We fly supplies to mountain huts and relay stations for one rescue service, and fit each aircraft to that service's sites ourselves.
We need an unmanned cargo helicopter for these flights.

1. Volume: three aircraft a year.
2. Take-off mass: 275 kg at most. Within it, the aircraft carries 80 kg for one hour or 50 kg for three hours. Most sites have no mains supply.
3. Cargo: one standard box, 400 x 300 mm and 220 mm high, tied down. Any load from nothing to 80 kg must fly without ballast being added or moved.
4. Landing pads: the rotor may be 6 m across at most.
5. Transport: with its blades on and secured, the aircraft must fit a trailer 7 m long, 2.0 m wide and 2.5 m high inside.
6. Ground: pads are rough. Keep 200 mm clear under everything but the landing gear, and withstand a landing shock of three times the weight.
7. Weather: rain and dust, from -10 to 35 °C, including long hovers at the upper end.
8. Emergencies: the aircraft must stay steerable if the engine stops. If the rotor or its controls fail, there must be a second way to bring it down slowly.
9. Electrics: 28 V, to suit our radios. No single supply fault may take away control. A hand switch on the outside must stop the engine and leave the controls alive.
10. Sight: the operator needs a fixed view ahead and a view below that can be turned.
11. Service: engine, electronics and drive are inspected outdoors with hand tools, while the aircraft stands on its own landing gear.

The maker is a light-aircraft workshop with machining, sheet-metal, welding, plastics, printing and bonding shops. Its suppliers cover castings, forgings, extrusions, gears, laminates, heat treatment, coatings and electronics.

## Design

## What 275 kg leaves for the machine

Hover takes 275 x 9.81 = 2,698 N. A 5.4 m rotor sweeps 22.9 m², so its downwash is √(2,698 / (2 x 1.225 x 22.9)) = 6.9 m/s. The ideal power is 18.7 kW, or about 29 kW at 65% efficiency. With some 3 kW for the tail, a two-stroke at 0.45 kg/kWh burns about 15 kg an hour.

Both missions then leave the same empty mass: 275 - 80 - 15 = 180 kg, and 275 - 50 - 45 = 180 kg. That is the design mass.

## Choices that the trailer and the three hours settle

| Question | Taken | Rejected | Why it loses |
|---|---|---|---|
| Energy | 48 kW petrol two-stroke | Batteries | 29 kW for 3 h is 87 kWh, or 435 kg at 0.2 kWh/kg |
| Blades | Two, parked fore and aft | Three | Two of them reach 2.7 x sin 60° = 2.3 m to the sides: 4.7 m wide |
| Rotor | 5.4 m | 6 m | The tail moves back too: 3.0 + 3.46 + 0.47 = 6.93 m in a 7 m trailer |
| Rotor | 5.4 m | 4.5 m | Hover power rises to 29 x 5.4 / 4.5 = 35 kW |
| Reduction | Two belt stages | One | From 26 teeth, 11.3 : 1 needs a 749 mm pulley, wider than the body there |
| Swashplate | Below the mast | Around it, above the bearings | Rings, slide and links would add about 150 mm of mast above the upper bearing |

## From crank to mast

The crank stands upright, so both belts lie flat and no gear turns the drive. The ratio is 90/38 x 124/26 = 11.3, which gives 531 rpm at 6,000. Hover needs 29,000 / 55.6 = 520 Nm. The engine's 75 Nm gives 75 x 11.3 x 0.97 = 820 Nm.

At that peak the 62 mm main belt pulls 820 / 0.158 = 5.2 kN. The mast is a 50 mm tube with a 40 mm bore. It is weakest in the 45.4 mm neck under its spline, where 820 Nm gives 112 MPa of shear. That calls for alloy steel.

The freewheel sits in the countershaft's large pulley. It sees 75 x 90/38 = 178 Nm against its 290 Nm rating. The tail is driven from the same countershaft, so both rotors keep turning together when the engine stops.

The engine hangs on rubber. A sprung roller takes up its movement in the first belt, and an idler in slots sets the second.

## Holding and pitching two blades

Each blade pulls outward with 31 kN. Two M12 bolts in double shear carry it at 31,000 / (4 x 113) = 69 MPa. The hub teeters on two pins and has 3° of precone, close to the angle at which lift and outward pull balance.

At 12° of pitch a 7 kg blade resists with 7 x 0.17² / 12 x 55.6² x sin 12° x cos 12° = 11 Nm, or about 0.11 kN at its link. Each of the three swashplate servos gives 16 / 0.035 = 457 N. Its arm moves the ring by 35 x sin 35° = 20 mm either way. A tilt of 8° takes 70 x sin 8° = 10 mm of that, so the servo mixing then holds the swashplate within 10 mm of slide.

The push rods run inside the mast beside a fixed 15 mm pipe. They clear the bore by 1.2 mm at the ends of their travel, and the pipe by 2 mm. The pipe keeps the parachute pod from turning, and carries the parachute's line down into the body.

## Holding the nose straight

The tail shaft is 3.16 m behind the mast, so hover needs 520 / 3.16 = 165 N of side thrust and peak torque 259 N. The 0.94 m tail rotor turns at 2,533 rpm.

Its 20 x 2 mm drive tube has three hangers. The longest span between bearings, 0.72 m, whirls at about 5,900 rpm. With one hanger in the middle it would whirl near 1,700 rpm, below running speed.

The boom is a 1.5 mm cone, 195 to 87 mm across. At its root, 259 N x 2.46 m gives only 14 MPa, so stiffness sets its size.

## Bay, balance and landing gear

Two side frames, tied by decks, a web and a shear panel, are bolted to two channel beams. The box lies on the floor ahead of the mast, the engine hangs behind it and the fuel sits at both sides. Batteries and a fixed 3.7 kg weight in the nose balance the tail.

The skids are 58 x 3 mm tube, the bows 58 x 9 mm. Shared equally, the weight puts 675 N on each leg at rest, 611 mm out from its clamp: 412 Nm, or 28 MPa in the bow. Three times the weight, taken by one skid alone, sets the bows' wall. Two thirds of it, 5.4 kN, then falls on the rear bow, which lies nearer the centre of gravity: 3,300 Nm, or 223 MPa, where the tube yields at 240. A 3 mm wall would reach 487 MPa and bend for good.

## Processes for three sets a year

| Pieces | Material | Process and what it asks |
|---|---|---|
| Twelve skins | PC-ABS, 2.75 mm | Vacuum-formed and routed; body halves split on the centre line, with 1.2° of draft |
| Fuel tanks | HDPE, 3 mm | Rotationally moulded; round corners |
| Brackets, hangers, fairings | PA12 | Powder-printed; brass inserts for threads |
| Side frames, floor, shear panel | 6061-T6 | Laser-cut, flat |
| Front web, fan deck | 5052-H32 | Laser-cut and folded |
| Beams, cradles, rails | 6061-T6 | Sawn and drilled |
| Skids and bows | 6061-T6 | Bent soft, welded, then aged |
| Boom | 5052-H32 | Rolled and welded along its underside |
| Main decks, pulleys, hub, levers | 7075-T6 | Milled |
| Mast and shafts | 42CrMo4 | Turned; mast spline hobbed |
| Blade spindles | 16MnCr5 | Turned, locally case-hardened, ground |
| Bushes and sleeves | Phosphor bronze | Turned |
| Main blades | 6063-T6 spar, 5052-H32 skins, foam | Extruded spar, bonded skins; steel rod in the nose |

Engine, clutch, radiators, fan, servos, bearings, belts, mitre gears, avionics and parachute are bought.

## Supply, leads and cooling

Two 28 V rails each have a 12 Ah battery and a regulator output. Every flight control draws from both through diodes and its own fuse. With the generator dead, 24 Ah would feed the flight controls alone for 1.3 h at their 18 A peak; the engine controller and the accessories shorten that, and the fan stops with the generator. How long the engine then runs before it overheats has to be measured. The stop switch drops only the engine's relay.

Looms run in clips along the right beam. Boom cables pass through the hangers below the shaft. The starter has its own return lead, since rubber insulates the engine.

Two radiators form a tent over a fan that blows out through the belly. Its 0.75 m³/s warms by about 29 K for 25 kW of coolant heat.

## Building and opening it

The order is frame, engine and cooling, transmission, bracing and tanks, tail, floor and electronics, belly pan and skids, the other skins, then rotor head and pod. The skins are cut back round the skid clamps, so the side shells slide off while the aircraft stands.

## Against the brief

1. **Three a year:** met; the special tooling is mainly forming tools, a tank mould, extrusion dies and broaches.
2. **Payload and endurance:** missed. I estimate the pieces at 214 kg, not 180, to be confirmed by weighing. At 275 kg that leaves 46 kg for one hour or 16 kg for three, less what the open changes below add. Formed plastics and aluminium cost this mass; laminated skins and boom are the first place to recover it. If they don't yield all 34 kg and that added mass, would you accept less cargo? No site needs mains: the generator charges both batteries.
3. **Cargo:** the box fits; 322 x 447 mm is clear, and four M8 eyes take its straps. Flying without ballast is missed for want of cyclic, and is to be tested once that is mended, for now with no more than 46 kg less that added mass. With 15 kg of fuel, I estimate the centre of gravity from 85 mm behind the mast with the bay empty to 75 mm ahead with 80 kg, using under 7° of the 10° teeter. But that takes as much of the 8° of cyclic, which may leave little over 1° to steer with, and less as the tanks empty. The swashplate needs more tilt, or fixed masses must move; how far has to be worked out. The hood has eight screws besides its latches, which slows loading.
4. **Rotor:** met, 5.4 m of 6 m.
5. **Trailer:** met at 6.3 x 1.7 x 2.2 m inside 7 x 2.0 x 2.5 m, with the rear blade tied down and the front one high.
6. **Ground:** clearance met, 261 mm under the camera against 200. Landing shock is missed when one skid alone takes it. The bows aren't shown to hold: 223 of 240 MPa leaves 7%, on an estimated share of the load and without the twist from their slanting legs. The rear one's far clamp pulls the beam's 3 mm lower flange down with 5.4 x 641 / 342 = 10 kN. That is 340 Nm at the web, where the flange bears an estimated 90 and folds. The 3 mm skids see about 190 MPa beside their welds, which leaves a weld little to spare. The bows, the clamps' hold on the beams and the skids' tube have to be worked out for that case, then tested by drops; all three may add mass.
7. **Weather and hot hover:** frost is missed, since LiFePO4 cells must not be charged below 0 °C: both batteries need heaters. The rest is to be tested.
8. **Emergencies:** steering with the engine stopped is to be tested. The second way down is missed: the parachute is rated for 300 kg, but its line loads the upper engine bearer hard. The opening load has to be worked out. Bearer, the servo deck where the line turns, the pod's stub and the bridge under it, which the line can pull sideways, and all their screws must then be sized for it.
9. **Electrics:** 28 V and the stop switch are met; supply faults are missed, since one blown fuse or broken lead stops a servo or the flight computer. Every flight control needs a fused lead from each rail, with the diodes at its own end. Five of these leads run aft, and the clips have two places left, so their route has to be worked out; the other faults are to be tested. The switch lies under a rotor only 1.7 m up, so nobody may walk to it while the blades turn. A hand-held radio stop, packed with each aircraft, drops the same relay from beyond the blades. The flight computer's backup receiver takes its signal, and the computer obeys it only at standing height and in flat pitch. A dead computer can't obey it: everyone then keeps clear until the fuel has run out and the blades stand still. To end that hazard, the radio stop needs a receiver of its own that drops the relay without the computer.
10. **Sight:** met. A nose camera looks ahead, and the turret below turns. Its lens has 90° of upright field and is set 55° down, so it sees from 10° to 100° below level; set level, it would see no steeper than 45°.
11. **Service:** met for inspection, though the tail shaft's three hanger bearings are only reached by unbolting the boom. Changing the endless main belt means taking off the head and upper deck.

Other weak spots:
- At peak torque the tail blades work close to stall. They need more chord, set by a thrust test.
- A run-up in flat pitch bends each spindle root by an estimated 830 Nm, about 300 MPa. A fatigue test must set when spindles are replaced.
- The boom's first mode, estimated at 14 Hz, lies between one and two per turn (8.9 and 17.7 Hz). It needs a bump test, and the blades' in-plane mode a tied-down run.

Eight changes are still open, and the model that follows doesn't have them: the weight cut, the skids, bows and their clamps' hold on the beams, the parachute's load path, the second leads, the tail blades' chord, the cyclic's reach, the battery heaters and the radio stop's receiver. No aircraft leaves us until all are made and every test is passed; if the weight cut falls short, it also waits for your answer about cargo.

design.py (build123d, millimetres) builds the pieces and their assembly, and ends with product, the parts list, where each made piece names the folder of its shop programs. Part 1 of 5:

FILE: design.py
"""Unmanned cargo helicopter, 275 kg class. The mast stands on x = y = 0, the nose points to +y, the right side is +x."""
import contextlib
import functools
import math

from build123d import *


X, Y, Z = Vector(1, 0, 0), Vector(0, 1, 0), Vector(0, 0, 1)
UP, DOWN = (Align.CENTER, Align.CENTER, Align.MIN), (Align.CENTER, Align.CENTER, Align.MAX)
SIDES = (1, -1)
LEAD_IN, BOND = 0.5, 0.04  # BOND: the play of a seat that is set in retaining compound
PITCH = {3: 0.5, 4: 0.7, 5: 0.8, 6: 1, 8: 1.25, 10: 1.5, 12: 1.75, 22: 1.5, 30: 1.5, 33: 1.5, 56: 1.5}
CLOSURE = 0.03  # a bush is bored so much larger, since it closes when it is pressed in
CLEAR = {3: 3.4, 4: 4.5, 5: 5.5, 6: 6.6, 8: 9, 10: 11}
INSERTS = {4: (5.6, 7), 5: (6.4, 9.5)}  # heat-set: hole and length
BEARINGS = {"6005": (25, 47, 12), "6010": (50, 80, 16), "6205": (25, 52, 15), "6804": (20, 32, 7), "6805": (25, 37, 7), "3205": (25, 52, 20.6)}
CIRCLIPS = {  # DIN 471 on 25 and 50, DIN 472 in the others: groove diameter, groove width, the ring's free edge and its thickness
    25: (23.9, 1.3, 28.7, 1.2), 50: (47, 2.15, 56, 2), 37: (39, 1.6, 33, 1.5), 52: (55, 2.15, 47, 2), 80: (83.5, 2.65, 72, 2.5)}

# ---------------------------------------------------------------- skin
SKIN, CREASE, SEAM = 2.75, 20, 1
DRAFT, DRAFT_AT = 1.2, 195  # back, sill and belly fall away from the centre line, and are true to the side view so far out
BELLY_Z, PAN_TOP, DECK_Z, COWL_SEAM, COWL_TOP = 342, 460, 675, 1335, 1545
PAN_END, PAN_LEAN, PAN_SEAM, BODY_SEAM, BULKHEAD_Y, COVER_END = -450, 1.65, 121, 25, 400, -986
PAN_SCORE = (2, 0.8)  # width and depth of the seam in the pan's rear wall
NOSE_SEAM = [(1190, 800), (1190, 650, 20), (1090, 490, 250), (870, 366, 8), (870, 300)]  # side view
BODY_STATIONS, HOOD_STATIONS = range(-1100, 1701, 280), range(300, 1701, 280)
BODY_WIDTHS = {  # height: half width at each station
    300: (140, 232, 297, 326, 334, 334, 330, 320, 272, 120, -50),
    550: (125, 208, 275, 321, 343, 348, 350, 350, 322, 185, -50),
    800: (92, 176, 246, 299, 328, 336, 337, 334, 300, 175, -50),
    1050: (62, 141, 200, 247, 277, 282, 268, 240, 195, 110, -50),
    1300: (45, 110, 160, 194, 218, 206, 165, 120, 90, 40, -50),
    1550: (40, 88, 122, 152, 168, 132, 70, 35, 15, -10, -50)}
PAN_WIDTHS = {300: (124, 209, 275.5, 317, 334, 338, 338, 334, 304, 170, -50), 550: (132, 217, 283.5, 325, 342, 346, 346, 342, 312, 178, -50)}
HOOD_WIDTHS = {600: (306, 318, 322, 298, 160, -75), 840: (286, 288, 262, 198, 84, -70),
               1080: (248, 230, 176, 98, 15, -80), 1320: (192, 150, 80, 10, -40, -90)}
SILL = [(950, DECK_Z, 120), (BULKHEAD_Y, 890, 16)]  # side views: y, z and the corner's radius
NOSE_LINE = [(1080, BELLY_Z, 700), (1500, 480, 200), (1565, DECK_Z, 30), *SILL, (BULKHEAD_Y, 1285, 40), (325, 1345, 80)]
BODY_SIDE = [(-1080, BELLY_Z, 30), *NOSE_LINE, (255, COWL_TOP, 45), (-425, COWL_TOP, 30), (-570, 1205, 260), (-1080, 1143, 30)]
PAN_SIDE = [(PAN_END + 1.5, BELLY_Z, 28), (120, BELLY_Z, 30), (126, 540, 30), (PAN_END + 1.5 - (540 - BELLY_Z) * math.tan(math.radians(PAN_LEAN)), 540, 30)]
HOOD_SIDE = [(330, 620, 30), (1535, 620, 30), (1450, 780, 150), (1030, 1075, 1500), (330, 1305, 30)]
HOOD_FLANGE = [(BULKHEAD_Y + 11, 302), (580, 312), (860, 320), (1000, 317), (1140, 289), (1280, 236), (1420, 159), (1522, 86)]  # y, half width
COVER_EDGE = [(COVER_END, 1135), (-905, 965), (-790, 815), (-640, 650), (-510, 475), (PAN_END - 8, 378)]  # the open rear
HATCH = [(235, 440, 40), (225, 1100, 200), (140, 1350, 40)]  # right half of the opening under the hood, over cargo and avionics
LATCH, LATCH_BOLT = (445, 1203), (6, 4.5, 56)  # y, z on the hood; the bolt's diameter, height and reach
TANK_Y, TANK_LENGTH, TANK_IN, TANK_OUT, TANK_BOTTOM, TANK_TOP, TANK_WALL = 70, 470, 190, 422, 772, 1278, 3
TANK_CORNER, TANK_BEVEL, TANK_EDGE = 105, 52, 35
MAST_HOLE = 64
COWL_SCREWS = {"front": (177, 50, 0), "rear": (-257,)}  # stations of the screws above and below the cowl's seam
SEAM_SCREW, COWL_HIGH_SCREW = 19, 1435  # their distance from it, and the height of one more over the foremost
BACK_SCREWS, SCOOP_SCREWS, CENTRE_SCREW = (1389, 1352, 1318, 1288), range(-955, -850, 25), 13
SILL_SCREWS, SILL_SCREW_Z = range(-385, 0, 120), 480
BELLY_SCREWS, BELLY_SCREW_X = {"pan": (-40,), "side": (100, 450, 830), "nose": (920,)}, 185
HOOD_SCREWS = [(299, 470, 0), (307, 1000, 5), (279, 1140, 16), (149, 1420, 33)]  # x, y on the sill and its heading there
DRAIN, TAIL_PIPE, TAIL_PIPE_D, TAIL_PIPE_GAP = (272, 400), (-238, -90, 325), 56, 20  # where they leave the belly
SWITCHES = {"Stop switch": (325, 600), "Master switch": (1020, 570)}  # y, z on the right side
FILLER_X, FILLER_D, TANK_OUTLET_Z = 262, 40, 797
TANK_BOLTS = [(y, 1130) for y in (-125, 125)]  # above the level of 30 litres; they only keep the tank upright on its pads
OUTLET_D, SEAL_LIP = 13, 2
POD_D, POD_BOTTOM, POD_SPLIT, POD_TOP, POD_RECESS = 506, 1726, 1834, 1900, 1828.3
POD_LID = [(POD_D / 2, POD_SPLIT), (POD_D / 2 - 4, POD_TOP - 12, 36), (110, POD_TOP, 900), (0, POD_TOP)]  # half sections: r, z
POD_BASE = [(0, POD_RECESS), (128, POD_RECESS, 15), (160, POD_BOTTOM + 22, 25), (POD_D / 2 - 10, POD_BOTTOM - 5, 28), (POD_D / 2, POD_SPLIT)]
POD_BAND, BAND_Z = (POD_D / 2 - SKIN - 0.9, 1, 20), POD_SPLIT - 8  # outer radius, thickness, height
POD_PINS, POD_PIN_Z, POD_PLATE_D, POD_PLATE_T = range(18, 360, 72), POD_SPLIT + 7, 220, 5
POD_SCREWS, DOG_Z = [(x, y) for x in (-19, 19) for y in (-19, 19)], 50

# ---------------------------------------------------------------- skids and frame
GEAR_D, GEAR_WALL, BOW_WALL, BOW_BEND, BOW_Z = 58, 3, 9, 150, 307  # bows and skids are one size outside; the bows' wall is set by a landing on one skid
SKID_BEND = 130  # the tube bears no tighter corner
SKID_X, LEG_WELD = 812, 0.45  # the weld lies so far up each leg
BOWS = {"front": (305, 645, 1065), "rear": (285, -372, -1075)}  # half width at the belly, y there, y at the ground
CLAMP_X, CLAMP_W, CLAMP_L, CLAMP_BOLTS, CLAMP_LUG_Z = 171, 60, 102, [(x, y) for x in (-13, 13) for y in (-40, 40)], 392
LUG_T, LUG_SCREWS, LUG_SCREW_Z, SADDLE_GAP = 10, (-15, 15), 378, 3  # the skins are cut back so far round each saddle
FRAME_X, FRAME_T = 130, 4  # inner face of each side frame
BEAM_X, BEAM_W, BEAM_H, BEAM_T, BEAM_Z, BEAM_END, BEAM_FRONT = FRAME_X + FRAME_T, 60, 100, 3, BELLY_Z + SKIN, -421, 970
BEAM_MITRE = 60
BEAM_BOLTS = [(y, z) for y in (-270, -45, 130, 300) for z in (375, 420)]
FLOOR_Z, FLOOR_T, FLOOR_SCREWS, TIE_DOWNS = BEAM_Z + BEAM_H, 3, (410, 640, 800), (355, 705)
FLOOR_HOLES, CAMERA_HOLE = [(x, y) for x in (-65, 65) for y in range(430, 791, 120)], (0, 1308)
FLOOR = [(195, 340, 10), (195, 1140, 60), (154, 1372, 6)]  # right half
RAIL_X, RAIL_Y, RAIL, RAIL_SCREW_X, RAIL_SCREWS = 122, 1160, (30, 3, 424), 143, (-200, -60, 60, 200)  # angles that carry the floor on past the beams
TRIM_Y, TRIM, TRIM_SCREWS = 1351, (236, 40, 50), (-80, 80)
NOSE_FOOT_Y, NOSE_FOOT_SCREWS, NOSE_FOOT_TOP = 1262, (26, 17), (-17, 17)
DECK_T, LOWER_DECK_Z, UPPER_DECK_Z, DECK_FRONT, DECK_END = 16, 1147, 1255, 205, -405
DECK_SCREWS, POSTS, POST_D = (-375, -250, -60, 60, 185), [(x, y) for x in (-110, 110) for y in (150, -290)], 26
BULKHEAD_AFT, BULKHEAD_T, BULKHEAD_Z, BULKHEAD_SCREWS = -700, 12, (915, 1163), (935, 1005, 1075, 1143)
FRAME = [(-300, 355, 8), (338, 355, 8), (338, 500, 200), (239, LOWER_DECK_Z + DECK_T, 8),
         (BULKHEAD_AFT, LOWER_DECK_Z + DECK_T, 4), (BULKHEAD_AFT, BULKHEAD_Z[0], 4), (-300, 800, 60)]
FRAME_WINDOWS = [[(-255, 465), (-80, 465), (-80, 835), (-255, 835)], [(-5, 630), (44, 630), (70, 712), (-5, 712)], [(-10, 775), (88, 775), (110, 850), (-10, 850)],
                 [(-10, 915), (218, 915), (190, 1095), (-10, 1095)], [(-265, 915), (-75, 915), (-75, 1120), (-265, 1120)], [(-655, 950), (-310, 870), (-310, 1120), (-655, 1120)],
                 *([(a, 372), (b, 372), (b, 428), (a, 428)] for a, b in ((-245, -70), (-20, 105), (155, 275)))]
WEB_T, WEB_FLANGE, WEB_SCREW = 2, 32, 20  # of the sheet pieces that brace the frames: the screws stand so far up their flanges
WEB_TOP, WEB_LEAN, WEB_L, WEB_BAYS, WEB_BAR, WEB_SCREWS = (207, 1157), 8.5, 665, 3, 18, (25, 185, 345, 505, 645)
PANEL_Y, PANEL_HOLE = (BULKHEAD_AFT - 3, DECK_END + 15.5), 150
PANEL_SCREWS, PANEL_ROWS = (-112, -60, 60, 112), (BULKHEAD_AFT + BULKHEAD_T / 2, DECK_END + 8)
CRADLES, CRADLE, CRADLE_L, CRADLE_SCREW = (-25, 242), (25, 2, 2), 570, 165  # square tubes through both frames: size, wall, corner
TANK_PAD, TANK_PAD_X = (75, 25, 15), 243
TRAY_Y, TRAY_W, TRAY_L, TRAY_RIM, TRAY_T = sum(CRADLES) / 2, 156, 430, 10, 0.5
TRAY_Z = TANK_BOTTOM - TANK_PAD[2] - TRAY_T
POST_L = UPPER_DECK_Z - LOWER_DECK_Z - DECK_T
TANK_SPACER = (20, 5, TANK_IN - 2 - BEAM_X)  # diameter, wall, length

BELT_PITCH, BELT_T, PITCH_LINE = 8, 2.6, 0.8  # 8M toothed belts
GROOVE_ROWS = ((5.6, -0.6), (8, 2.2))  # the arcs of a groove's floor and of its flared mouth: diameter, and centre above the rim
CLUTCH_TEETH, FREEWHEEL_TEETH, PINION_TEETH, MAST_TEETH = 38, 90, 26, 124  # 6000 : 2533 : 531 rpm
COUNTER_Y = -348.5  # 1 short for a belt of 1344, which slides on slack and is set by the idler
CRANK_Y = COUNTER_Y + 185.5  # 2.5 short for a belt of 912, which slides on slack and is taken up by the tensioner
FIRST_Z, FIRST_W, SECOND_Z, SECOND_W = 955, 37, 1177, 63  # lower edge and width of each stage's teeth
IDLER, IDLER_D, IDLER_SLOT, IDLER_Z = (104.8, -230), 76, 18, SECOND_Z + SECOND_W / 2  # on the back of the slack span
TENSIONER, TENSIONER_D, TENSIONER_TOP = (-88, -221), 64, FIRST_Z + FIRST_W + 3  # on the back of the engine belt's slack span
ENGINE_Z, ENGINE_FACE, HEAD_Z, HEAD_Y = 872, 80, (-140, -280), -290  # crankcase top; the rest from there and the crank
ENGINE_BOLTS, MOUNT_Z, MOUNT_X, BRACKET_T, BEARER_T, RUBBER_T = (-45, 45), (790, 540), 92, 10, 12, 12
MOUNT_L, MOUNT_SET = 33, 0.4  # the sleeve preloads each pair of rubbers; the bearers stand off its middle, against the tilt that the belt's pull gives the engine
MOUNT_Y = CRANK_Y + ENGINE_FACE + BRACKET_T + MOUNT_L / 2
BEARER_Y = {z: MOUNT_Y + s * MOUNT_SET for z, s in zip(MOUNT_Z, (1, -1))}
BEARER_H, BEARER_SCREWS, RUBBER_D = 56, (-18, 18), 40
CRANK_TAPER, CRANK_END = (30, 26.5, 35), 64  # 1 : 10
PORT, EXHAUST_D, EXHAUST_BEND, MUFFLER_X, MUFFLER_Y, MUFFLER_LUGS = (-62, -345, 600), 45, 90, -212, -130, (30, 150)
PIPE_WALL, EXHAUST_WALL = 1.5, 2
PORT_FACE, PORT_SCREWS, GASKET_T, PORT_FLANGE_T, CARB_FACE, CARB_SCREWS = -88, (-37, 37), 1, 6, 105, (-48, 48)
PIPE_D, PIPE_BEND, PIPE_Y, PIPE_X, PIPE_Z = 28, 45, -436, (55, 215), (785, 615)
CARBS = (720, 590)
FAN_Y, FAN_D, FAN_H, FAN_DECK_L, FAN_DECK_SCREWS = 155, 232, 92, 270, (-65, 65)
FAN_SCREWS = [(x, y) for x in (-100, 100) for y in (-100, 100)]
RADIATOR, RADIATOR_TOP, RADIATOR_TILT, RADIATOR_SCREWS = (244, 400, 36), (19, 837), 18, (45, 335)  # two stand as a tent over the fan
EXPANSION, EXPANSION_AT, EXPANSION_SCREWS, EXPANSION_SPOUT = (60, 90, 130), (-287, 1000), (-45, 45), 14  # on the right frame, above engine and radiators
THROTTLE_LEVER = Vector(0, 48, 58)  # on the carburettor
ECU, ECU_SCREWS, PUMP, PUMP_SCREWS = (-45, 660), (-45, 45), (150, 600), (-30, 30)
THROTTLE_SERVO = Vector(BEAM_X + 15, 20, 545)
SHAFT_Z, TAIL_Y = 1095, -3161
BOX, BOX_IN, BOX_BORE, BOX_SCREW, FLANGE_T = 44, 60, 68, 36.5, 8  # bevel box: half size, input face, bores, screws, from the apex
BOX_SCREWS = [(a * BOX_SCREW, b * BOX_SCREW) for a in SIDES for b in SIDES]
GEAR_MODULE, GEAR_TEETH, GEAR_FRONT, GEAR_BACK, GEAR_KEY = 3, 20, 21, 45, 18
COUPLING_PIN, COUPLING_FROM, COUPLING_L, COUPLING_BOLT, TUBE_FROM = 108, 96, 56, 139, 125  # along the pinion, from the apex
HANGERS, HANGER_T = (-1150, -1800, -2450), 16
HANGER_GAP, HANGER_SCREW, HANGER_CORD, HANGER_RING = 0.8, 30, 5, -14.5  # play in the rolled cone, the screw's angle from its weld, the O-ring's cord and place
TOWER_TOP, TOWER_PCD = 1500, 112
SLIP, MAST_SHIM, MAST_PLAY = 0.01, 0.5, 0.2  # outer rings that must float slide in H7; the shim is picked to leave this end play
MAST_KEY = (16, 10, 56, 4.7)  # width, height, length, depth in the mast
MAST_WHEEL, FREEWHEEL_WHEEL = (55.94, 86, 7, 80), (51.97, 72, 6, 48)  # bore, hub, web, windows
MAST_KEYWAY, FREEWHEEL_KEYWAY, FREEWHEEL_KEY, FREEWHEEL_LIP = 33.5, 29.3, (8, 5, 28, 2), 2
FREEWHEEL_BOSS = 5  # under the pulley, for the circlip that shuts the freewheel in
GEAR_KEY_Z = (GEAR_FRONT + GEAR_BACK) / 2
COUNTER_KEYS = (FIRST_Z + 19 - SHAFT_Z, SECOND_Z + SECOND_W / 2 - SHAFT_Z)
GROUND = 0.04  # comes off the diameter of tubes that bearings are bonded to
DRIVE_TUBE = (20 - GROUND, 2 - GROUND / 2, COUNTER_Y - TAIL_Y - 2 * TUBE_FROM)
RIM_T, MAST_WEB_TOP = 9, (SECOND_W + MAST_WHEEL[2]) / 2  # the mast pulley's web lies under the middle of the belt
ROTOR_SENSOR, SENSOR_REACH = (80, 10), UPPER_DECK_Z + DECK_T - SECOND_Z - MAST_WEB_TOP - 1.5  # counts the spokes of the mast pulley, 1.5 above them
SENSOR_THREAD = (12, 1)  # M12 x 1, IEC 60947-5-2

# ---------------------------------------------------------------- rotor head and controls
TEETER_Z, TEETER, BLADE_PITCH, AZIMUTH = 1686, 9, 6, 3
PRECONE = 3
HORN_X, HORN_Z, GRIP_FLAT = 95, 35, 25
HORN_DROOP = 4  # of the rod end's screw, so that its ball tips equally far each way as the rotor teeters
HORN_STEP = (5, 4)  # length and depth of the step on its tip, which clears the rod end's shank
HORN_ARM = (HORN_X + HORN_Z * math.sin(math.radians(BLADE_PITCH))) / math.cos(math.radians(BLADE_PITCH))
UNDERSLING = HORN_ARM * math.sin(math.radians(BLADE_PITCH)) + HORN_Z * math.cos(math.radians(BLADE_PITCH))  # puts the horn's ball on the teeter axis
HUB_END, HUB_EAR, HUB_W, HUB_BOTTOM, HUB_SHOULDER, HUB_OPENING = 81, 47, 64, -70, -16, 44
TEETER_TIP, PIN_SCREW, STOP_Z, STOP_D, STOP_H = 14, 36, TEETER_Z - 70, 62, 25
SPLINE_MODULE, SPLINE_TEETH, BLOCK_BOTTOM = 1, 48, -20  # between mast and teeter block
SPLINE_FROM, SPLINE_NECK = TEETER_Z + BLOCK_BOTTOM, 45.4
MAST_GROOVES = [(SPLINE_NECK, SPLINE_FROM - 12, SPLINE_FROM), (SPLINE_NECK, TEETER_Z - 8, TEETER_Z + 8)]  # the hob's run-out, and room for the teeter hole
GRIP_D, GRIP_END, FORK_FROM, HORN_SCREWS, HORN_H = 56, 338, 195, (166, 180), 20
BARREL_D, BARREL_FROM, BARREL_END, GLAND_THREAD, GLAND_LOCK = 66, 95, 156, 56, 106
SPINDLE_THREAD, COLLAR_Y, SPINDLE_END, NEEDLES, NEEDLE_W = 33, HUB_END + 6, 172, {"Outer": 151.5, "Inner": 92}, 20
THRUST_Y, THRUST_W, NUT_THREAD, NUT_END, NUT_PIN = 118, 16, 30, 150, 140.5
ROOT_NECK, NUT_NECK = (30.5, 3), (27.5, 1.5)  # the spindle's thread reliefs: diameter and corner radius; each is two radii wide
HUB_PIN_Y, HUB_PIN = 52, (5, 1, 50)  # ISO 8752, locks each spindle in the hub: diameter, wall, length
ROTOR_R, CHORD, BLADE_T, BLADE_AXIS, BLADE_ROOT, BLADE_BOLTS, DOUBLER_T, DOUBLER_END, TIP_T = 2700, 170, 20, 46, 206, (255, 315), 3, 560, 6
SPAR_LAND, SPAR_END, SPAR_LAP, BLADE_SKIN, GLUE = 10, 26, 1.6, 0.5, 0.05  # behind the pitch axis: where the skins begin, and where the spar ends
NOSE_ROD_X, NOSE_ROD_D = 11 - BLADE_AXIS, 10  # brings the blade's centre of mass to a quarter of its chord
NOSE_ROD_PLAY = 0.4  # in the extruded bore, filled with glue
SKIN_FROM, ROOT_SLANT, BLADE_END = 385, 60, ROTOR_R - TIP_T
SKIN_SLOPE = math.atan((BLADE_T / 2 - BLADE_SKIN - GLUE) / (CHORD - BLADE_AXIS - SPAR_LAND))
LINK, ROD_END, BALL_D, NECK = 65.2, 30, 12.7, 6  # two M6 rod ends with a lock nut between them
PITCH_LINK = 74  # a turnbuckle, to track the blades: 3.6 either way, which is 2 degrees
LEVER_PIVOT, LEVER_T, ROD_Y, ROD_W, ROD_T, ROD_PAST = 60, 11.5, 13.5, 12, 8, 9
LEVER_Y = ROD_Y + ROD_T / 2 + 0.25
UPPER_LEVER_Z, LOWER_LEVER_Z, PIVOT_RISE, BRACKET_PLATE, TOWER_RISE = TEETER_Z + PITCH_LINK, 1098, 45.2, 14, 73
BRIDGE_Z, BRIDGE_T, BRIDGE_LIP = UPPER_LEVER_Z - PIVOT_RISE + TOWER_RISE, 27, 2.5
MAST_FOOT, MAST_TOP = LOWER_LEVER_Z + PIVOT_RISE - BRACKET_PLATE, UPPER_LEVER_Z - PIVOT_RISE + BRACKET_PLATE
SWASH_Z, SWASH_DROP, SWASH_R, SERVO_ARM, SERVO_AZIMUTHS = LOWER_LEVER_Z - LINK, 22, 70, 35, (90, 210, 330)
SERVO_Z, SERVO_FOOT, SERVO_DECK_T, SERVO_DECK_SCREWS = SWASH_Z - SWASH_DROP - LINK, 51, 10, (-45, 100)
SERVO_DECK_Z = SERVO_Z - SERVO_FOOT - SERVO_DECK_T
SERVO_SCREWS, SERVO_CROSS = [(0, 29), (0, 73)], [(43, -15), (43, -45)]  # in its foot (x, y), and through its case (y, z)
STANDPIPE_D, STANDPIPE_WALL, PIPE_FLANGE_SCREWS = 15 - GROUND, 2.5 - GROUND / 2, [(-15, 0), (7.5, 13), (7.5, -13)]
STANDPIPE = (STANDPIPE_D, STANDPIPE_WALL, BRIDGE_Z + BRIDGE_LIP + DOG_Z + 5 - SERVO_DECK_Z - SERVO_DECK_T)
PIPE_SET_SCREWS = (19, 27)
FORK_GAP = BLADE_T + 2 * DOUBLER_T
PUSH_ROD_L = UPPER_LEVER_Z - LOWER_LEVER_Z
SWASH_SERVOS, THROTTLES = ("front servo", "left servo", "right servo"), ("upper throttle", "lower throttle")
SERVO_LEAD = (52, 30)  # where each lead drops through the deck

BOOM_ROOT, BOOM_END, BOOM_FLANGE_T, BOOM_WALL = BULKHEAD_AFT - 4, TAIL_Y + BOX_IN + FLANGE_T + 4, 4, 1.5
BOOM_END_R, BOOM_TAPER, BOOM_PCD, BOOM_BOLTS = 43.5, 1.3, 218, 12  # its top line is level
TAIL_X, TAIL_AZIMUTH, TAIL_PITCH, TAIL_R = -190, 38, 18, 470
TAIL_HUB, TAIL_HUB_END, TAIL_ROOT, TAIL_CHORD, TAIL_T, TAIL_AXIS = 36, 67, 82, 90, 15, 30
SHANK_D, SHANK_FLATS, FLATS_FROM, TAIL_THREAD, TAIL_PLAY = 14.95, 11, 78, 30, 0.3  # of the spindle in each blade
TAIL_SCREWS, TAIL_RIVETS, TAIL_HORN, TAIL_BALL, HORN_T, HORN_BLOCK_SCREWS = (95, 110, 125), (215, 310, 405), 60, 64, 3, (98, 114)
TAIL_SPAR, TAIL_SPAR_W = (TAIL_RIVETS[0] - 30, TAIL_R), 9
ACTUATOR, ACTUATOR_DROP, ACTUATOR_SCREWS = (48, 22, 15), BOX + 15, [(-30, -17), (30, 17)]  # half sizes, under the shaft
TAIL_BALL_AT = (Rot(0, 0, -TAIL_PITCH) * Pos(-TAIL_HORN, 6 - TAIL_T / 2, TAIL_BALL)).position  # in the hub's axes
SPIDER_X, YOKE_GAP = round(TAIL_X + TAIL_BALL_AT.Y + LINK, 2), 32
YOKE_X, YOKE_FACE = SPIDER_X + YOKE_GAP, 7.5
FAIRING = [(-3062, 1030, 6), (-3080, 1014, 10), (-3186, 1014, 20), (-3209, 1032, 10), (-3209, 1141, 4), (-3197, 1153, 6), (-3080, 1153, 8), (-3062, 1143, 5)]
FAIRING_W, FAIRING_WALL, FAIRING_BEVEL, FAIRING_SCREWS = 62, 2, 16, [(-3195, 1040), (-3105, 1029)]
FIN, FIN_T, FIN_SCREWS, SADDLE_Z = [(-2696, 1015), (-2868, 1015), (-2987, 574, 4), (-2872, 568, 4)], 8, (-2735, -2790, -2845), 988
GNSS_Y, GNSS_TOP, RADAR_BOTTOM, BEACON_Y, BEACON_TOP, STUB_Y, STUB_BOTTOM = -2226, 1204, 982, -2711, 1168, -2573, 875
STRAP_Y, STRAP_W, STRAP_DROP, STRAP_SLANT = -2572, 90, 335, 19.5
BOOM_CABLE_HOLES = [(GNSS_Y, 1), (GNSS_Y, -1), (BEACON_Y, 1), (STUB_Y, -1), (BOOM_END + 14, -1)]  # station, top or bottom
CAMERA = Vector(0, 1410, 325)
CAMERA_LEAD, NOSE_CAMERA_Z, CAMERA_PLUG_Y = (26, 1345), 746, 1340
BOARD, BOARD_AT, BOARD_HOLES = (170, 100), (-30, 1075), [(x, y) for x in (-80, 0, 80) for y in (-45, 45)]
PLUGS = {name: (x, -28) for name, x in zip(("throttle", "front servo", "left servo", "right servo", "tail servo", "computer", "accessories", "engine", "stop"), range(-72, 73, 18))}
PLUGS.update({name: (x, 38) for name, x in zip(("backup battery", "backup charge", "main battery", "main charge"), range(14, 57, 14))})
AVIONICS = {  # x, y on the floor, width, length, height
    "Main battery": (62, 1232, 110, 190, 135), "Backup battery": (-62, 1232, 110, 190, 135), "Flight computer": (-55, 955, 130, 100, 45),
    "Data radio": (-70, 862, 100, 60, 30), "Inertial unit": (89, 1090, 60, 60, 40), "Regulator": (80, 955, 70, 110, 40)}
EAR_T = 4  # of the two corners that each of these is screwed down by

# Turned pieces: where they start along z, then (diameter, up to z) for each step outside, then for each step inside
MAST = (MAST_FOOT, [(50.01, SECOND_Z), (56, SECOND_Z + SECOND_W), (62, 1248), (56, TOWER_TOP - 22), (50.01, TOWER_TOP - 5), (49.96, MAST_TOP)], [(40, MAST_TOP)])
MAST_SPACER = (MAST_SHIM, [(59, 2), (70, 11)], [(50.1, 11)])
TOWER_L = TOWER_TOP - UPPER_DECK_Z - DECK_T
TOWER = (-5, [(92, 0), (130, 10), (90, TOWER_L)], [(82, TOWER_L - 22), (80 + SLIP, TOWER_L - 6 + MAST_PLAY), (68, TOWER_L)])
COUNTERSHAFT = (FIRST_Z - 0.5 - SHAFT_Z, [(25.01, -GEAR_BACK), (31, GEAR_FRONT), (25.01, UPPER_DECK_Z + 13 - SHAFT_Z)], [])
COUNTER_SPACER = (0, [(31, SHAFT_Z - GEAR_BACK - 12 - FIRST_Z - 39)], [(25.1, SHAFT_Z - GEAR_BACK - 12 - FIRST_Z - 39)])
END_WASHER = (0, [(34, 4)], [(11, 4)])
BOX_CAP = (39, [(BOX_BORE - 0.05, BOX), (126, BOX + FLANGE_T), (58, 60)], [(46.98, 57), (38, 60)])
CARTRIDGE = (GEAR_BACK, [(BOX_BORE - 0.05, BOX_IN), (126, BOX_IN + FLANGE_T), (58, 90)], [(46.98, 57), (41, 75), (46.98, 90)])
PINION_SHAFT = (GEAR_FRONT + 0.3, [(25.01, 87), (30, 92), (20, TUBE_FROM - 3)], [])
INNER_SPACER = (57, [(31, 75)], [(25.1, 75)])
COUPLING = (COUPLING_FROM, [(30, COUPLING_FROM + COUPLING_L)], [(20.1, COUPLING_FROM + COUPLING_L)])
TAIL_ROTOR_SHAFT = (TAIL_X - TAIL_HUB / 2 - 2, [(16, TAIL_X + TAIL_HUB / 2), (19.95, -62), (25.01, -GEAR_BACK), (31, GEAR_FRONT), (25.01, 57)], [])
DECK_POST = (0, [(POST_D, POST_L)], [])
TENSIONER_POST = (TENSIONER_TOP, [(POST_D, LOWER_DECK_Z)], [])
IDLER_POST = (LOWER_DECK_Z + DECK_T - IDLER_Z, [(25.01, -5.5), (28.5, 5.5), (25.01, UPPER_DECK_Z - IDLER_Z)], [])
IDLER_ROLLER = (-33, [(IDLER_D, 33)], [(68, -12.5), (36.98, -5.5), (34, 5.5), (36.98, 12.5), (68, 33)])
IDLER_CLIPS = [(s * (IDLER_POST[1][1][1] + BEARINGS["6805"][2]), s) for s in SIDES]  # outside each bearing
TEETER_PIN = (20.5, [(TEETER_TIP - 0.04, 25.2), (19.95, HUB_W + 2.1), (28, HUB_W + 8)], [])
TEETER_BUSH = (HUB_EAR - 0.9, [(24.05, HUB_W), (30, HUB_W + 2)], [(20 + CLOSURE, HUB_W + 2)])
TEETER_STOP = (-STOP_H / 2, [(STOP_D, STOP_H / 2)], [(50.2, STOP_H / 2)])
SPINDLE = (HUB_OPENING + 0.5, [(SPINDLE_THREAD, HUB_END - 2 * ROOT_NECK[1]), (ROOT_NECK[0], HUB_END), (46, COLLAR_Y), (34.99, NEEDLES["Inner"] + NEEDLE_W - 0.3),
                               (29.98, THRUST_Y + THRUST_W), (NUT_NECK[0], THRUST_Y + THRUST_W + 2 * NUT_NECK[1]), (NUT_THREAD, NUT_END), (24, NEEDLES["Outer"]), (20.01, SPINDLE_END)], [])
NEEDLE_RING = (0, [(24.99, NEEDLE_W)], [(20, NEEDLE_W)])  # IR 20 x 25 x 20, the raceway on the spindle's soft end
SPINDLE_NUT = (THRUST_Y + THRUST_W + 0.1, [(51, NUT_END - 6), (47.5, NUT_END)], [(NUT_THREAD + 0.4, THRUST_Y + THRUST_W + 3), (NUT_THREAD, NUT_END)])
GRIP_GLAND = (COLLAR_Y + 0.1, [(BARREL_D, BARREL_FROM), (53.5, BARREL_FROM + 3), (GLAND_THREAD, THRUST_Y - 3), (52, THRUST_Y)], [(41.96, NEEDLES["Inner"] + NEEDLE_W), (32, THRUST_Y)])
GRIP = (BARREL_FROM, [(BARREL_D, BARREL_END), (GRIP_D, GRIP_END)],
        [(GLAND_THREAD, THRUST_Y - 2.5), (GLAND_THREAD + 0.5, THRUST_Y + 1), (52.5, NUT_END + 1), (31.96, NEEDLES["Outer"] + NEEDLE_W), (26, SPINDLE_END + 2), (0, GRIP_END)])
POD_STUB = (-4, [(25.01, BEARINGS["3205"][2]), (31, 27), (68, 33), (24, 60)], [(15.05, 60)])
STUB_FLARE = 3  # polished round, for the parachute's line
PIVOT_BUSH = (0, [(10.04, LEVER_T)], [(8 + CLOSURE, LEVER_T)])
SWASH_SLEEVE = (-18, [(20 - BOND, 12.5), (25, 18)], [(STANDPIPE_D + GROUND, 18)])
PIPE_FLANGE = (0, [(38, 9), (22, 32)], [(STANDPIPE_D + GROUND, 32)])
TAIL_SPINDLE = (28, [(9.95, 38), (26, 43), (SHANK_D, TAIL_SCREWS[-1] + 10)], [])
TAIL_GLAND = (52, [(26, 55), (TAIL_THREAD, 64), (27.5, TAIL_HUB_END), (37, TAIL_HUB_END + 9)], [(15, TAIL_HUB_END + 9)])
SLIDER_SLEEVE = (-10, [(25 - BOND, 6), (28.5, YOKE_GAP - 3.5), (25 - BOND, 40)], [(20, 40)])
SLIDER_CLIPS = ((-6, -1), (YOKE_GAP + 3.5, 1))  # the face that each circlip holds, and the side on which it lies


# ---------------------------------------------------------------- drawing aids
def rounded(corners, inset=0):
    """A flat outline through corners (u, v) or (u, v, radius), drawn in by inset."""
    with BuildSketch(mode=Mode.PRIVATE) as outline:
        Polygon(*[c[:2] for c in corners], align=None)
        for u, v, *radius in corners:
            if radius and radius[0]:
                fillet(outline.vertices().sort_by_distance((u, v, 0))[0], radius[0])
        if inset:
            offset(amount=-inset, kind=Kind.INTERSECTION)
    face = outline.sketch.face()
    return face if face.normal_at().Z > 0 else -face


def across(face, x0=-500, x1=500):
    """A side view (y, z), drawn out from x0 to x1."""
    return Solid.extrude(Plane.YZ.offset(x0) * face, (x1 - x0, 0, 0))


def zone(x=(-500, 500), y=(-3400, 1800), z=(200, 1700)):
    return Solid.make_box(x[1] - x[0], y[1] - y[0], z[1] - z[0], Plane((x[0], y[0], z[0])))


def place(origin, z, x=None):
    return Plane(origin, x_dir=x, z_dir=z).location


def rod(start, way, d, length, mode=Mode.ADD):
    """A round feature from start along way."""
    with Locations(place(start, way)):
        Cylinder(d / 2, length, align=UP, mode=mode)


def drill(mouths, way, d, depth, lead_in=0):
    with Locations(*[place(mouth, way) for mouth in mouths]):
        Cylinder(d / 2, depth, align=UP, mode=Mode.SUBTRACT)
        if lead_in:
            Cone(d / 2 + lead_in, d / 2, lead_in, align=UP, mode=Mode.SUBTRACT)


def tap(mouths, way, size, depth):
    """Blind threads, with the tap drill's hole running on under them."""
    drill(mouths, way, size, depth)
    drill(mouths, way, round(size - PITCH[size], 2), depth + 3 * PITCH[size])


def block(x, y, z, radius=0, mode=Mode.ADD):
    """A block between limits, its upright edges rounded."""
    add(Solid.extrude(Pos(0, 0, z[0]) * rounded([(x[0], y[0], radius), (x[1], y[0], radius), (x[1], y[1], radius), (x[0], y[1], radius)]), Z * (z[1] - z[0])), mode=mode)


def plate(corners, z0, z1, mode=Mode.ADD):
    add(Solid.extrude(Pos(0, 0, z0) * rounded(corners), Z * (z1 - z0)), mode=mode)


def both_sides(half):
    """A right half outline and its mirror image."""
    return [*half, *((-x, *rest) for x, *rest in half[::-1])]


def polar(r, angle):
    return r * math.cos(math.radians(angle)), r * math.sin(math.radians(angle))


def contour(start, steps, inside=False):
    """The line (r, z) along a turned piece's outside or bore, each free edge broken."""
    sign, line, z0 = -1 if inside else 1, [], start
    for k, (d, z1) in enumerate(steps):
        r, ends = d / 2, []
        for z, way, near in ((z0, 1, k - 1), (z1, -1, k + 1)):
            drop = sign * (r - steps[near][0] / 2) if 0 <= near < len(steps) else 9
            c = min(LEAD_IN, (z1 - z0) / 4, 0.3 if d < 11 else 1, drop / 2, r)
            ends.append([(r - sign * c, z), (r, z + way * c)][::way] if c > 0 else [(r, z)])
        line, z0 = line + ends[0] + ends[1], z1
    return line


def coved(line, necks):
    """A contour with round corners in its necks {diameter: radius}; a chamfer beside one runs on down to its floor."""
    corners = list(line)
    for k, (r, z) in enumerate(line):
        if radius := necks.get(2 * r):
            way = 1 if line[k - 1][1] == z else -1
            wall = line[k - way][0] - r
            corners[k] = r, z + way * wall * (wall < radius), radius
    return corners


def half_section(start, outside, inside):
    bore = contour(start, inside, True)[::-1] if inside else [(0, outside[-1][1]), (0, start)]
    return Plane.XZ * rounded(contour(start, outside) + bore)


def turned(steps):
    with BuildPart() as piece:
        revolve(half_section(*steps), Axis.Z)
    return piece.part


def clip_groove(size, face, way):
    """Diameter, from z and to z of a circlip's groove beside a face."""
    d, width, *_ = CIRCLIPS[size]
    return d, *sorted((face, face + way * width))


def groove(d, z0, z1, mouth):
    """A ring groove of diameter d, open to the diameter mouth."""
    revolve(Plane.XZ * rounded([(d / 2, z0), (mouth / 2, z0), (mouth / 2, z1), (d / 2, z1)]), Axis.Z, mode=Mode.SUBTRACT)


def keyseat(radius, z, length, width=8, depth=4):
    """DIN 6885 keyseat on the +x side of a shaft."""
    with BuildPart(mode=Mode.PRIVATE) as seat:
        with BuildSketch(Plane.YZ.offset(radius - depth)):
            with Locations((0, z)):
                SlotOverall(length, width, rotation=90)
        extrude(amount=depth + 3)
    return seat.part


def bent_tube(corners, radius, d, wall):
    path = Wire(bend_line(corners, radius))
    end = Plane(path @ 0, z_dir=path % 0)
    ring = Face(Wire.make_circle(d / 2, end), [Wire.make_circle(d / 2 - wall, end)])
    with BuildPart() as tube:
        sweep(ring, path)
    return tube.part


def bend_line(corners, radius):
    corners, edges = [Vector(c) for c in corners], []
    at = corners[0]
    for a, b, c in zip(corners, corners[1:], corners[2:]):
        u, v = (b - a).normalized(), (c - b).normalized()
        reach = radius * math.tan(math.radians(u.get_angle(v)) / 2)
        edges += [Edge.make_line(at, b - u * reach), Edge.make_tangent_arc(b - u * reach, u, b + v * reach)]
        at = b + v * reach
    return [*edges, Edge.make_line(at, corners[-1])]


def channel(half, length, height, t):
    """Sheet with a flange folded up on each side, along y from 0."""
    outside = rounded([(-half, height), (-half, 0, 2 * t), (half, 0, 2 * t), (half, height)])
    inside = rounded([(t - half, height + 1), (t - half, t, t), (half - t, t, t), (half - t, height + 1)])
    return Solid.extrude(Plane.XZ * (outside - inside).face(), Y * length)


def mirrored(shape):
    with BuildPart() as left:
        add(shape.mirror(Plane.YZ))
    return left.part


# ---------------------------------------------------------------- shells
@functools.cache
def flank(name, inset):
    """All that lies inside the right flank, lofted through its water lines."""
    stations, table = {"body": (BODY_STATIONS, BODY_WIDTHS), "pan": (BODY_STATIONS, PAN_WIDTHS), "hood": (HOOD_STATIONS, HOOD_WIDTHS)}[name]
    levels, rows = list(table), list(table.values())

    def slope(values, places, k):
        a, b = max(k - 1, 0), min(k + 1, len(values) - 1)
        return (values[b] - values[a]) / (places[b] - places[a])

    sections = []
    for j, z in enumerate(levels):
        lean = [math.hypot(1, slope(rows[j], stations, i), slope([r[i] for r in rows], levels, j)) for i in range(len(stations))]
        line = [Vector(w - inset * k, y, z) for w, k, y in zip(rows[j], lean, stations)]
        back = [line[-1], Vector(-450, stations[-1], z), Vector(-450, stations[0], z), line[0]]
        sections.append(Wire([Edge.make_spline(line, parameters=list(range(len(line)))), *(Edge.make_line(a, b) for a, b in zip(back, back[1:]))]))
    return Solid.make_loft(sections)


@functools.cache
def hull(name, inset=0):
    """The body, belly pan or hood as one solid: its side view between the two flanks, with rounded creases."""
    if name == "body":
        return both_halves(creased(drafted(rounded(BODY_SIDE, inset)), name, inset))
    return creased(across(rounded(PAN_SIDE if name == "pan" else HOOD_SIDE, inset), -440, 440), name, inset)


def creased(side, name, inset):
    solid = ((side & flank(name, inset)) & flank(name, inset).mirror(Plane.YZ)).solid()
    return solid.fillet(CREASE - inset, solid.faces().filter_by(GeomType.BSPLINE).edges())


def drafted(side, reach=380):
    """A side view drawn out across the body, shrinking toward the right."""
    start = Face(side.outer_wire().offset_2d((DRAFT_AT + reach) * math.tan(math.radians(DRAFT)), Kind.INTERSECTION))
    return Solid.extrude_taper(Plane.YZ.offset(-reach) * (start if start.normal_at().Z > 0 else -start), X * 2 * reach, DRAFT)


def both_halves(solid):
    right = solid & zone(x=(0, 500))
    return (right + right.mirror(Plane.YZ)).solid()


def skin(name, region, inner=SKIN, outer=0):
    """The layer between two depths under a hull's surface, within a region."""
    return (hull(name, outer) & region) - hull(name, inner)


def tank_window():
    half, b = TANK_LENGTH / 2, TANK_BEVEL
    side = [(half - b, TANK_BOTTOM), (half, TANK_BOTTOM + b), (half, TANK_TOP - b), (half - b, TANK_TOP)]
    return Pos(TANK_Y, 0) * rounded([(y, z, TANK_EDGE) for y, z in side] + [(-y, z, TANK_EDGE) for y, z in side[::-1]], -3)


def cover_outline():
    """Side view of what is left of an engine cover after trimming."""
    edge = Edge.make_spline([Vector(*p) for p in COVER_EDGE])
    corners = [COVER_EDGE[-1], (PAN_END - 3, COVER_EDGE[-1][1]), (PAN_END - 3, PAN_TOP + 3), (BODY_SEAM - SEAM, PAN_TOP + 3), (BODY_SEAM - SEAM, COWL_SEAM - SEAM), (COVER_END, COWL_SEAM - SEAM), COVER_EDGE[0]]
    outline = Face(Wire([edge, *(Edge.make_line(a, b) for a, b in zip(corners, corners[1:]))]))
    return outline.fillet_2d(5.5, [outline.vertices().sort_by_distance((*corners[2], 0))[0]]) - tank_window()


def hatch_outline():
    return rounded(both_sides(HATCH))


def behind_nose_seam(gap=0):
    return rounded([*NOSE_SEAM, (0, 300), (0, 1400), (NOSE_SEAM[0][0], 1400)], -gap)


def saddle_window(bow):
    """Round a right saddle; the front one is open toward the centre line, so that the side shell slides off over the bow."""
    y, half = BOWS[bow][1], CLAMP_L / 2 + SADDLE_GAP
    x0, x1, y0 = -20 if bow == "front" else CLAMP_X - CLAMP_W / 2 - SADDLE_GAP, CLAMP_X + CLAMP_W / 2 + SADDLE_GAP, y - half - 12 * (bow == "rear")
    return rounded([(x0, y0, 5.5), (x1, y0, 5.5), (x1, y + half, 5.5), (x0, y + half, 5.5)])


def side_shell_windows():
    with BuildSketch(mode=Mode.PRIVATE) as outlet:  # for the cooling air
        with Locations((0, FAN_Y)):
            Circle(FAN_D / 2 + 7)
            Rectangle(120, FAN_Y, align=(Align.CENTER, Align.MAX))
    return [outlet.sketch.face(), saddle_window("front")]


def pan_windows():
    return [saddle_window("rear"), saddle_window("rear").mirror(Plane.YZ), Face(Wire.make_circle(TAIL_PIPE_D / 2 + TAIL_PIPE_GAP, Plane((*TAIL_PIPE[:2], 0))))]


def pan_wall(z, x=0):
    """A spot on the belly pan's rear wall."""
    return place((x, PAN_SIDE[0][0] - (z - BELLY_Z) * math.tan(math.radians(PAN_LEAN)), z), (0, *polar(1, 180 + PAN_LEAN)), X)


def hood_outline():
    sides = [Edge.make_spline([Vector(s * w, y) for y, w in HOOD_FLANGE]) for s in (1, -1)]
    return Face(Wire([*sides, *(Edge.make_line((w, y), (-w, y)) for y, w in (HOOD_FLANGE[0], HOOD_FLANGE[-1]))]))


def under_sill(lift):
    """All that lies under the sill, raised square to itself by lift."""
    (y0, z0, r), (y1, z1, _) = SILL
    fall, half_slope = math.tan(math.radians(DRAFT)), math.atan2(z1 - z0, y0 - y1) / 2
    side = rounded([(1700, 500), (1700, z0), (y0, z0, r + 8), (2 * y1 - y0, 2 * z1 - z0), (2 * y1 - y0, 500)], -lift - DRAFT_AT * fall)
    return both_halves(Solid.extrude(Plane.YZ * side, Vector(1, -fall * math.tan(half_slope), -fall) * 380))


@functools.cache
def tank_body(inset=0):
    with BuildPart(mode=Mode.PRIVATE) as body:
        with BuildSketch(Plane.XY.offset(TANK_BOTTOM + inset)):
            RectangleRounded(2 * (TANK_OUT - inset), TANK_LENGTH - 2 * inset, TANK_CORNER - inset)
        extrude(amount=TANK_TOP - TANK_BOTTOM - 2 * inset)
        chamfer(body.faces().filter_by(Axis.Z).edges(), TANK_BEVEL - inset * (2 - math.sqrt(2)))
        fillet([e for e in body.edges() if e.bounding_box().size.Z < 0.01], TANK_EDGE - inset)
        split(bisect_by=Plane.YZ.offset(TANK_IN + inset))
        fillet(body.faces().sort_by(Axis.X)[0].edges(), 12 - inset)
    return body.part


@functools.cache
def on_skin(x, y, z):
    """Where the body's surface lies, looking outward along the one coordinate given as "+" or "-": z of the result is its normal."""
    way = Vector(*({"+": 1, "-": -1}.get(v, 0) for v in (x, y, z)))
    point, normal = max(hull("body").find_intersection_points(Axis([0 if isinstance(v, str) else v for v in (x, y, z)], way)), key=lambda hit: hit[0].dot(way))
    return place(point, normal if normal.dot(way) > 0 else -normal)


def normal(spot):
    return Plane(spot).z_dir


def other_side(spot):
    plane = Plane(spot)
    return place(*((-v.X, v.Y, v.Z) for v in (plane.origin, plane.z_dir, plane.x_dir)))


def seam_spots(bracket, above):
    stations = [y for y in COWL_SCREWS[bracket] if y or not above]
    high = [on_skin("+", stations[0], COWL_HIGH_SCREW)] if above and bracket == "front" else []
    return [on_skin("+", y, COWL_SEAM + (SEAM_SCREW if above else -SEAM_SCREW)) for y in stations] + high


def back_spots():
    return [on_skin(CENTRE_SCREW, "-", z) for z in BACK_SCREWS]


def scoop_spots():
    return [on_skin(CENTRE_SCREW, y, "+") for y in SCOOP_SCREWS]


def sill_spots():
    return [on_skin("+", y, SILL_SCREW_Z) for y in SILL_SCREWS]


def foot_spots():
    return paired([on_skin(NOSE_FOOT_SCREWS[0], NOSE_FOOT_Y + u, "-") for u in (-NOSE_FOOT_SCREWS[1], NOSE_FOOT_SCREWS[1])])


def hood_spots():
    spots = [(on_skin(x, y, "+"), Vector(*polar(1, 90 + heading))) for x, y, heading in HOOD_SCREWS]
    return [place(spot.position, normal(spot), along.cross(normal(spot))) for spot, along in spots]


def latch_spot():
    """On the hood's flank; y points aft, along the bolt."""
    at, out = max(hull("hood").find_intersection_points(Axis((0, *LATCH), X)), key=lambda hit: hit[0].X)
    out = out if out.X > 0 else -out
    return place(at + out * 0.05, out, out.cross(Y))


def pierce(spots, d, depth=8, above=1):
    with Locations(*[spot * Pos(0, 0, above) for spot in spots]):
        Cylinder(d / 2, depth + above, align=DOWN, mode=Mode.SUBTRACT)


def paired(spots):
    return [*spots, *map(other_side, spots)]


def belly_holes(shell, windows=(), sides=(1,)):
    for window in windows:
        add(Solid.extrude(Pos(0, 0, BELLY_Z - 10) * window, Z * 30), mode=Mode.SUBTRACT)
    drill([(s * BELLY_SCREW_X, y, BELLY_Z - 6) for y in BELLY_SCREWS[shell] for s in sides], Z, 6, 12)


@functools.cache
def make_right_engine_cover():
    with BuildPart() as cover:
        add(skin("body", across(cover_outline().face(), SEAM / 2, 500)))
        pierce([seam_spots("front", False)[2], *seam_spots("rear", False), *back_spots()[2:], *scoop_spots(), *sill_spots()], 5)
    return cover.part


def make_left_engine_cover():
    return mirrored(make_right_engine_cover())


@functools.cache
def side_shell():
    with BuildPart() as shell:
        add(skin("body", zone((SEAM / 2, 500), (BODY_SEAM, 1700), (200, COWL_SEAM - SEAM)) & across(behind_nose_seam())))
        add(across(tank_window()), mode=Mode.SUBTRACT)
        add(Solid.extrude(Pos(0, 0, 600) * hatch_outline(), Z * 400), mode=Mode.SUBTRACT)
        pierce([*seam_spots("front", False)[:2], *hood_spots()[:-1]], 5)
        belly_holes("side", side_shell_windows())
        pierce([on_skin(*DRAIN, "-")], 10)
        drill([point(latch_spot(), 0, 30, LATCH_BOLT[1])], way_of(latch_spot(), Y), LATCH_BOLT[0] + 1, 32)
    return shell.part


def make_right_side_shell():
    with BuildPart() as shell:
        add(side_shell())
        pierce([on_skin("+", *at) for at in SWITCHES.values()], 22.5)
    return shell.part


def make_left_side_shell():
    return mirrored(side_shell())

@functools.cache
def make_right_nose_shell():
    with BuildPart() as shell:
        add(skin("body", zone((SEAM / 2, 500), (800, 1700), (300, 750)) - across(behind_nose_seam(SEAM))))
        add(Solid.extrude(Pos(0, 0, 600) * hatch_outline(), Z * 400), mode=Mode.SUBTRACT)
        belly_holes("nose")
        pierce(hood_spots()[-1:], 5)
        pierce(foot_spots()[:2], 6)
        pierce([on_skin(*CAMERA_LEAD, "-")], 10)
    return shell.part


def make_left_nose_shell():
    return mirrored(make_right_nose_shell())


@functools.cache
def make_right_cowl():
    with BuildPart() as cowl:
        add(skin("body", zone((SEAM / 2, 500), z=(COWL_SEAM, 1600))))
        drill([(0, 0, COWL_TOP + 6)], -Z, MAST_HOLE, 12)
        pierce([*seam_spots("front", True), *seam_spots("rear", True), *back_spots()[:2]], 5)
    return cowl.part


def make_left_cowl():
    return mirrored(make_right_cowl())


def make_belly_pan():
    with BuildPart() as pan:
        add(skin("pan", zone(y=(-500, BODY_SEAM - SEAM), z=(300, PAN_TOP))))
        belly_holes("pan", pan_windows(), SIDES)
        pierce([pan_wall(LUG_SCREW_Z, s * CLAMP_X + x) for s in SIDES for x in LUG_SCREWS], 5)
        with BuildSketch(Plane(pan_wall(PAN_TOP, PAN_SEAM))):
            SlotCenterToCenter(2 * (PAN_TOP - LUG_SCREW_Z), PAN_SCORE[0], rotation=90)
        extrude(amount=PAN_SCORE[1], both=True, mode=Mode.SUBTRACT)
    return pan.part


def hood_body(inset):
    """Dome and flange as a full solid."""
    dome, flange = hull("hood", inset), under_sill(SKIN - inset)
    half = ((dome + flange) & zone((0, 500), (BULKHEAD_Y - 10, 1700))).solid()
    return both_halves(half.fillet(9 if inset else 7, [e for e in half.edges() if max(s.shell().distance_to(e @ 0.5) for s in (dome, flange)) < 0.01]))


def make_cargo_hood():
    with BuildPart() as hood:
        add((hood_body(0) & Solid.extrude(Pos(0, 0, 600) * hood_outline(), Z * 800)) - hood_body(SKIN))
        pierce(paired(hood_spots()), 5, 2, SKIN + 1)
        drill([(0, 1500, NOSE_CAMERA_Z)], -Y, 8, 100)
    return hood.part


def lining(region, depth, name="body"):
    """A printed piece that lies against the inside of the skin."""
    return (hull(name, SKIN) & region) - hull(name, SKIN + depth)


@functools.cache
def cowl_bracket(which):
    stations, post = COWL_SCREWS[which], POSTS[2 + (which == "rear")]
    span, deck = (min(*stations, post[1]) - 18, max(*stations, post[1]) + 18), UPPER_DECK_Z + DECK_T
    with BuildPart() as bracket:
        add(lining(zone((100, 300), span, (deck + 22, COWL_SEAM + 32)), 8))
        if which == "front":
            add(lining(zone((100, 300), (stations[0] - 12, stations[0] + 12), (COWL_SEAM, COWL_HIGH_SCREW + 14)), 8))
        add(hull("body", SKIN + 4) & zone((post[0] - 14, 300), span, (deck + 24, deck + 30)))
        block((post[0] - 14, post[0] + 14), (post[1] + (-46 if which == "front" else 18), post[1] + (-18 if which == "front" else 46)), (deck, deck + 25), 4)
        drill([(*post, deck + 31)], -Z, 22, 8)
        drill([(*bracket_foot(which), deck + 31)], -Z, CLEAR[6], 32)
        pierce(seam_spots(which, True) + seam_spots(which, False), INSERTS[4][0], 12)
    return bracket.part


def bracket_foot(which):
    x, y = POSTS[2 + (which == "rear")]
    return x, y + (-32 if which == "front" else 32)


def make_right_front_bracket():
    return cowl_bracket("front")


def make_left_front_bracket():
    return mirrored(cowl_bracket("front"))


def make_right_rear_bracket():
    return cowl_bracket("rear")


def make_left_rear_bracket():
    return mirrored(cowl_bracket("rear"))


def make_back_strip():
    with BuildPart() as strip:
        add(lining(zone((-25, 25), (-650, -400), (BACK_SCREWS[-1] - 16, BACK_SCREWS[0] + 14)), 8))
        pierce(paired(back_spots()), INSERTS[4][0], 12)
    return strip.part


def make_scoop_strip():
    with BuildPart() as strip:
        add(lining(zone((-25, 25), (SCOOP_SCREWS[0] - 12, SCOOP_SCREWS[-1] + 12), (1100, 1300)), 8))
        pierce(paired(scoop_spots()), INSERTS[4][0], 12)
    return strip.part


@functools.cache
def make_right_sill_strip():
    with BuildPart() as strip:
        span = (SILL_SCREWS[0] - 8, SILL_SCREWS[-1] + 8)
        add(lining(zone((200, 400), span, (PAN_TOP + 1, SILL_SCREW_Z + 12)), 8))
        add(lining(zone((200, 400), span, (PAN_TOP - 22, PAN_TOP + 1)), 8, "pan"))
        pierce(sill_spots(), INSERTS[4][0], 12)
    return strip.part


def make_left_sill_strip():
    return mirrored(make_right_sill_strip())


def make_nose_foot():
    with BuildPart() as foot:
        add(hull("body", SKIN) & zone((-58, 58), (NOSE_FOOT_Y - 30, NOSE_FOOT_Y + 32), (300, FLOOR_Z)))
        pierce(foot_spots(), INSERTS[5][0], 14)
        drill([(0, NOSE_FOOT_Y + u, FLOOR_Z) for u in NOSE_FOOT_TOP], -Z, INSERTS[5][0], 12)
    return foot.part


def make_camera_bracket():
    n = normal(foot_spots()[0])
    with BuildPart() as bracket:
        add(Pos(0, 6 * n.Y, 6 * n.Z) * hull("body") & zone((-36, 36), (NOSE_FOOT_Y - 28, NOSE_FOOT_Y + 32), (300, 430)))
        add(across(rounded([(NOSE_FOOT_Y - 25, 388), (NOSE_FOOT_Y - 15, 374), (CAMERA.Y - 32, CAMERA.Z + 80), (CAMERA.Y, CAMERA.Z + 80), (CAMERA.Y, CAMERA.Z + 106), (NOSE_FOOT_Y + 25, 407)]), -14, 14))
        rod(CAMERA + Z * 80, Z, 60, 8)
        add(hull("body"), mode=Mode.SUBTRACT)
        pierce(foot_spots(), CLEAR[5], 1, 7)
        drill([CAMERA + Vector(x, 0, 88) for x in (-22, 22)], -Z, CLEAR[4], 8)
    return bracket.part


def make_nose_camera_housing():
    with BuildPart() as housing:
        add(across(rounded([(1400, 762, 4), (1580, 762, 4), (1572, 735, 6), (1528, 688, 4), (1400, 688, 4)]), -32, 32))
        fillet(housing.faces().filter_by(Axis.X).edges(), 3)
        add(hull("hood"), mode=Mode.SUBTRACT)
        drill([(0, 1590, NOSE_CAMERA_Z)], -Y, 20.4, 55)
        drill([(0, 1540, NOSE_CAMERA_Z)], -Y, 8, 100)
    return housing.part


def make_fuel_tank():
    with BuildPart() as tank:
        add(tank_body())
        add(tank_body(TANK_WALL), mode=Mode.SUBTRACT)
        drill([(FILLER_X, 0, TANK_TOP)], -Z, FILLER_D, 6)
        drill([(TANK_IN, y, z) for y, z in [*TANK_BOLTS, (0, TANK_OUTLET_Z)]], X, OUTLET_D, 6)
    return tank.part


@functools.cache
def pod_body(lid, inset=0):
    """Lid or base as a full solid, running 20 past the split."""
    line = POD_LID if lid else POD_BASE[::-1]
    (r0, z0), (r1, z1, _) = line[:2]
    past = (r0 + (r0 - r1) * 20 / abs(z1 - z0), z0 + (-20 if lid else 20))
    outline = rounded([past, *line[1:-1], (-20, line[-1][1]), (-20, past[1])], inset) & rounded([(0, 1600), (300, 1600), (300, 2000), (0, 2000)])
    return Solid.revolve(Plane.XZ * outline.face(), 360, Axis.Z)


def pod_pins():
    return [place((*polar(POD_D / 2 - 0.2, a), POD_PIN_Z), Vector(*polar(1, a))) for a in POD_PINS]


def make_pod_lid():
    with BuildPart() as lid:
        add(pod_body(True) & zone(z=(POD_SPLIT + SEAM / 2, 2000)))
        add(pod_body(True, SKIN), mode=Mode.SUBTRACT)
        pierce(pod_pins(), 4)
    return lid.part


def make_pod_base():
    with BuildPart() as base:
        add(pod_body(False) & zone(z=(1600, POD_SPLIT)))
        add(pod_body(False, SKIN), mode=Mode.SUBTRACT)
        drill([(0, 0, POD_RECESS)], Z, 25, 4)
        drill([(x, y, POD_RECESS) for x, y in POD_SCREWS], Z, 11, 4)
    return base.part
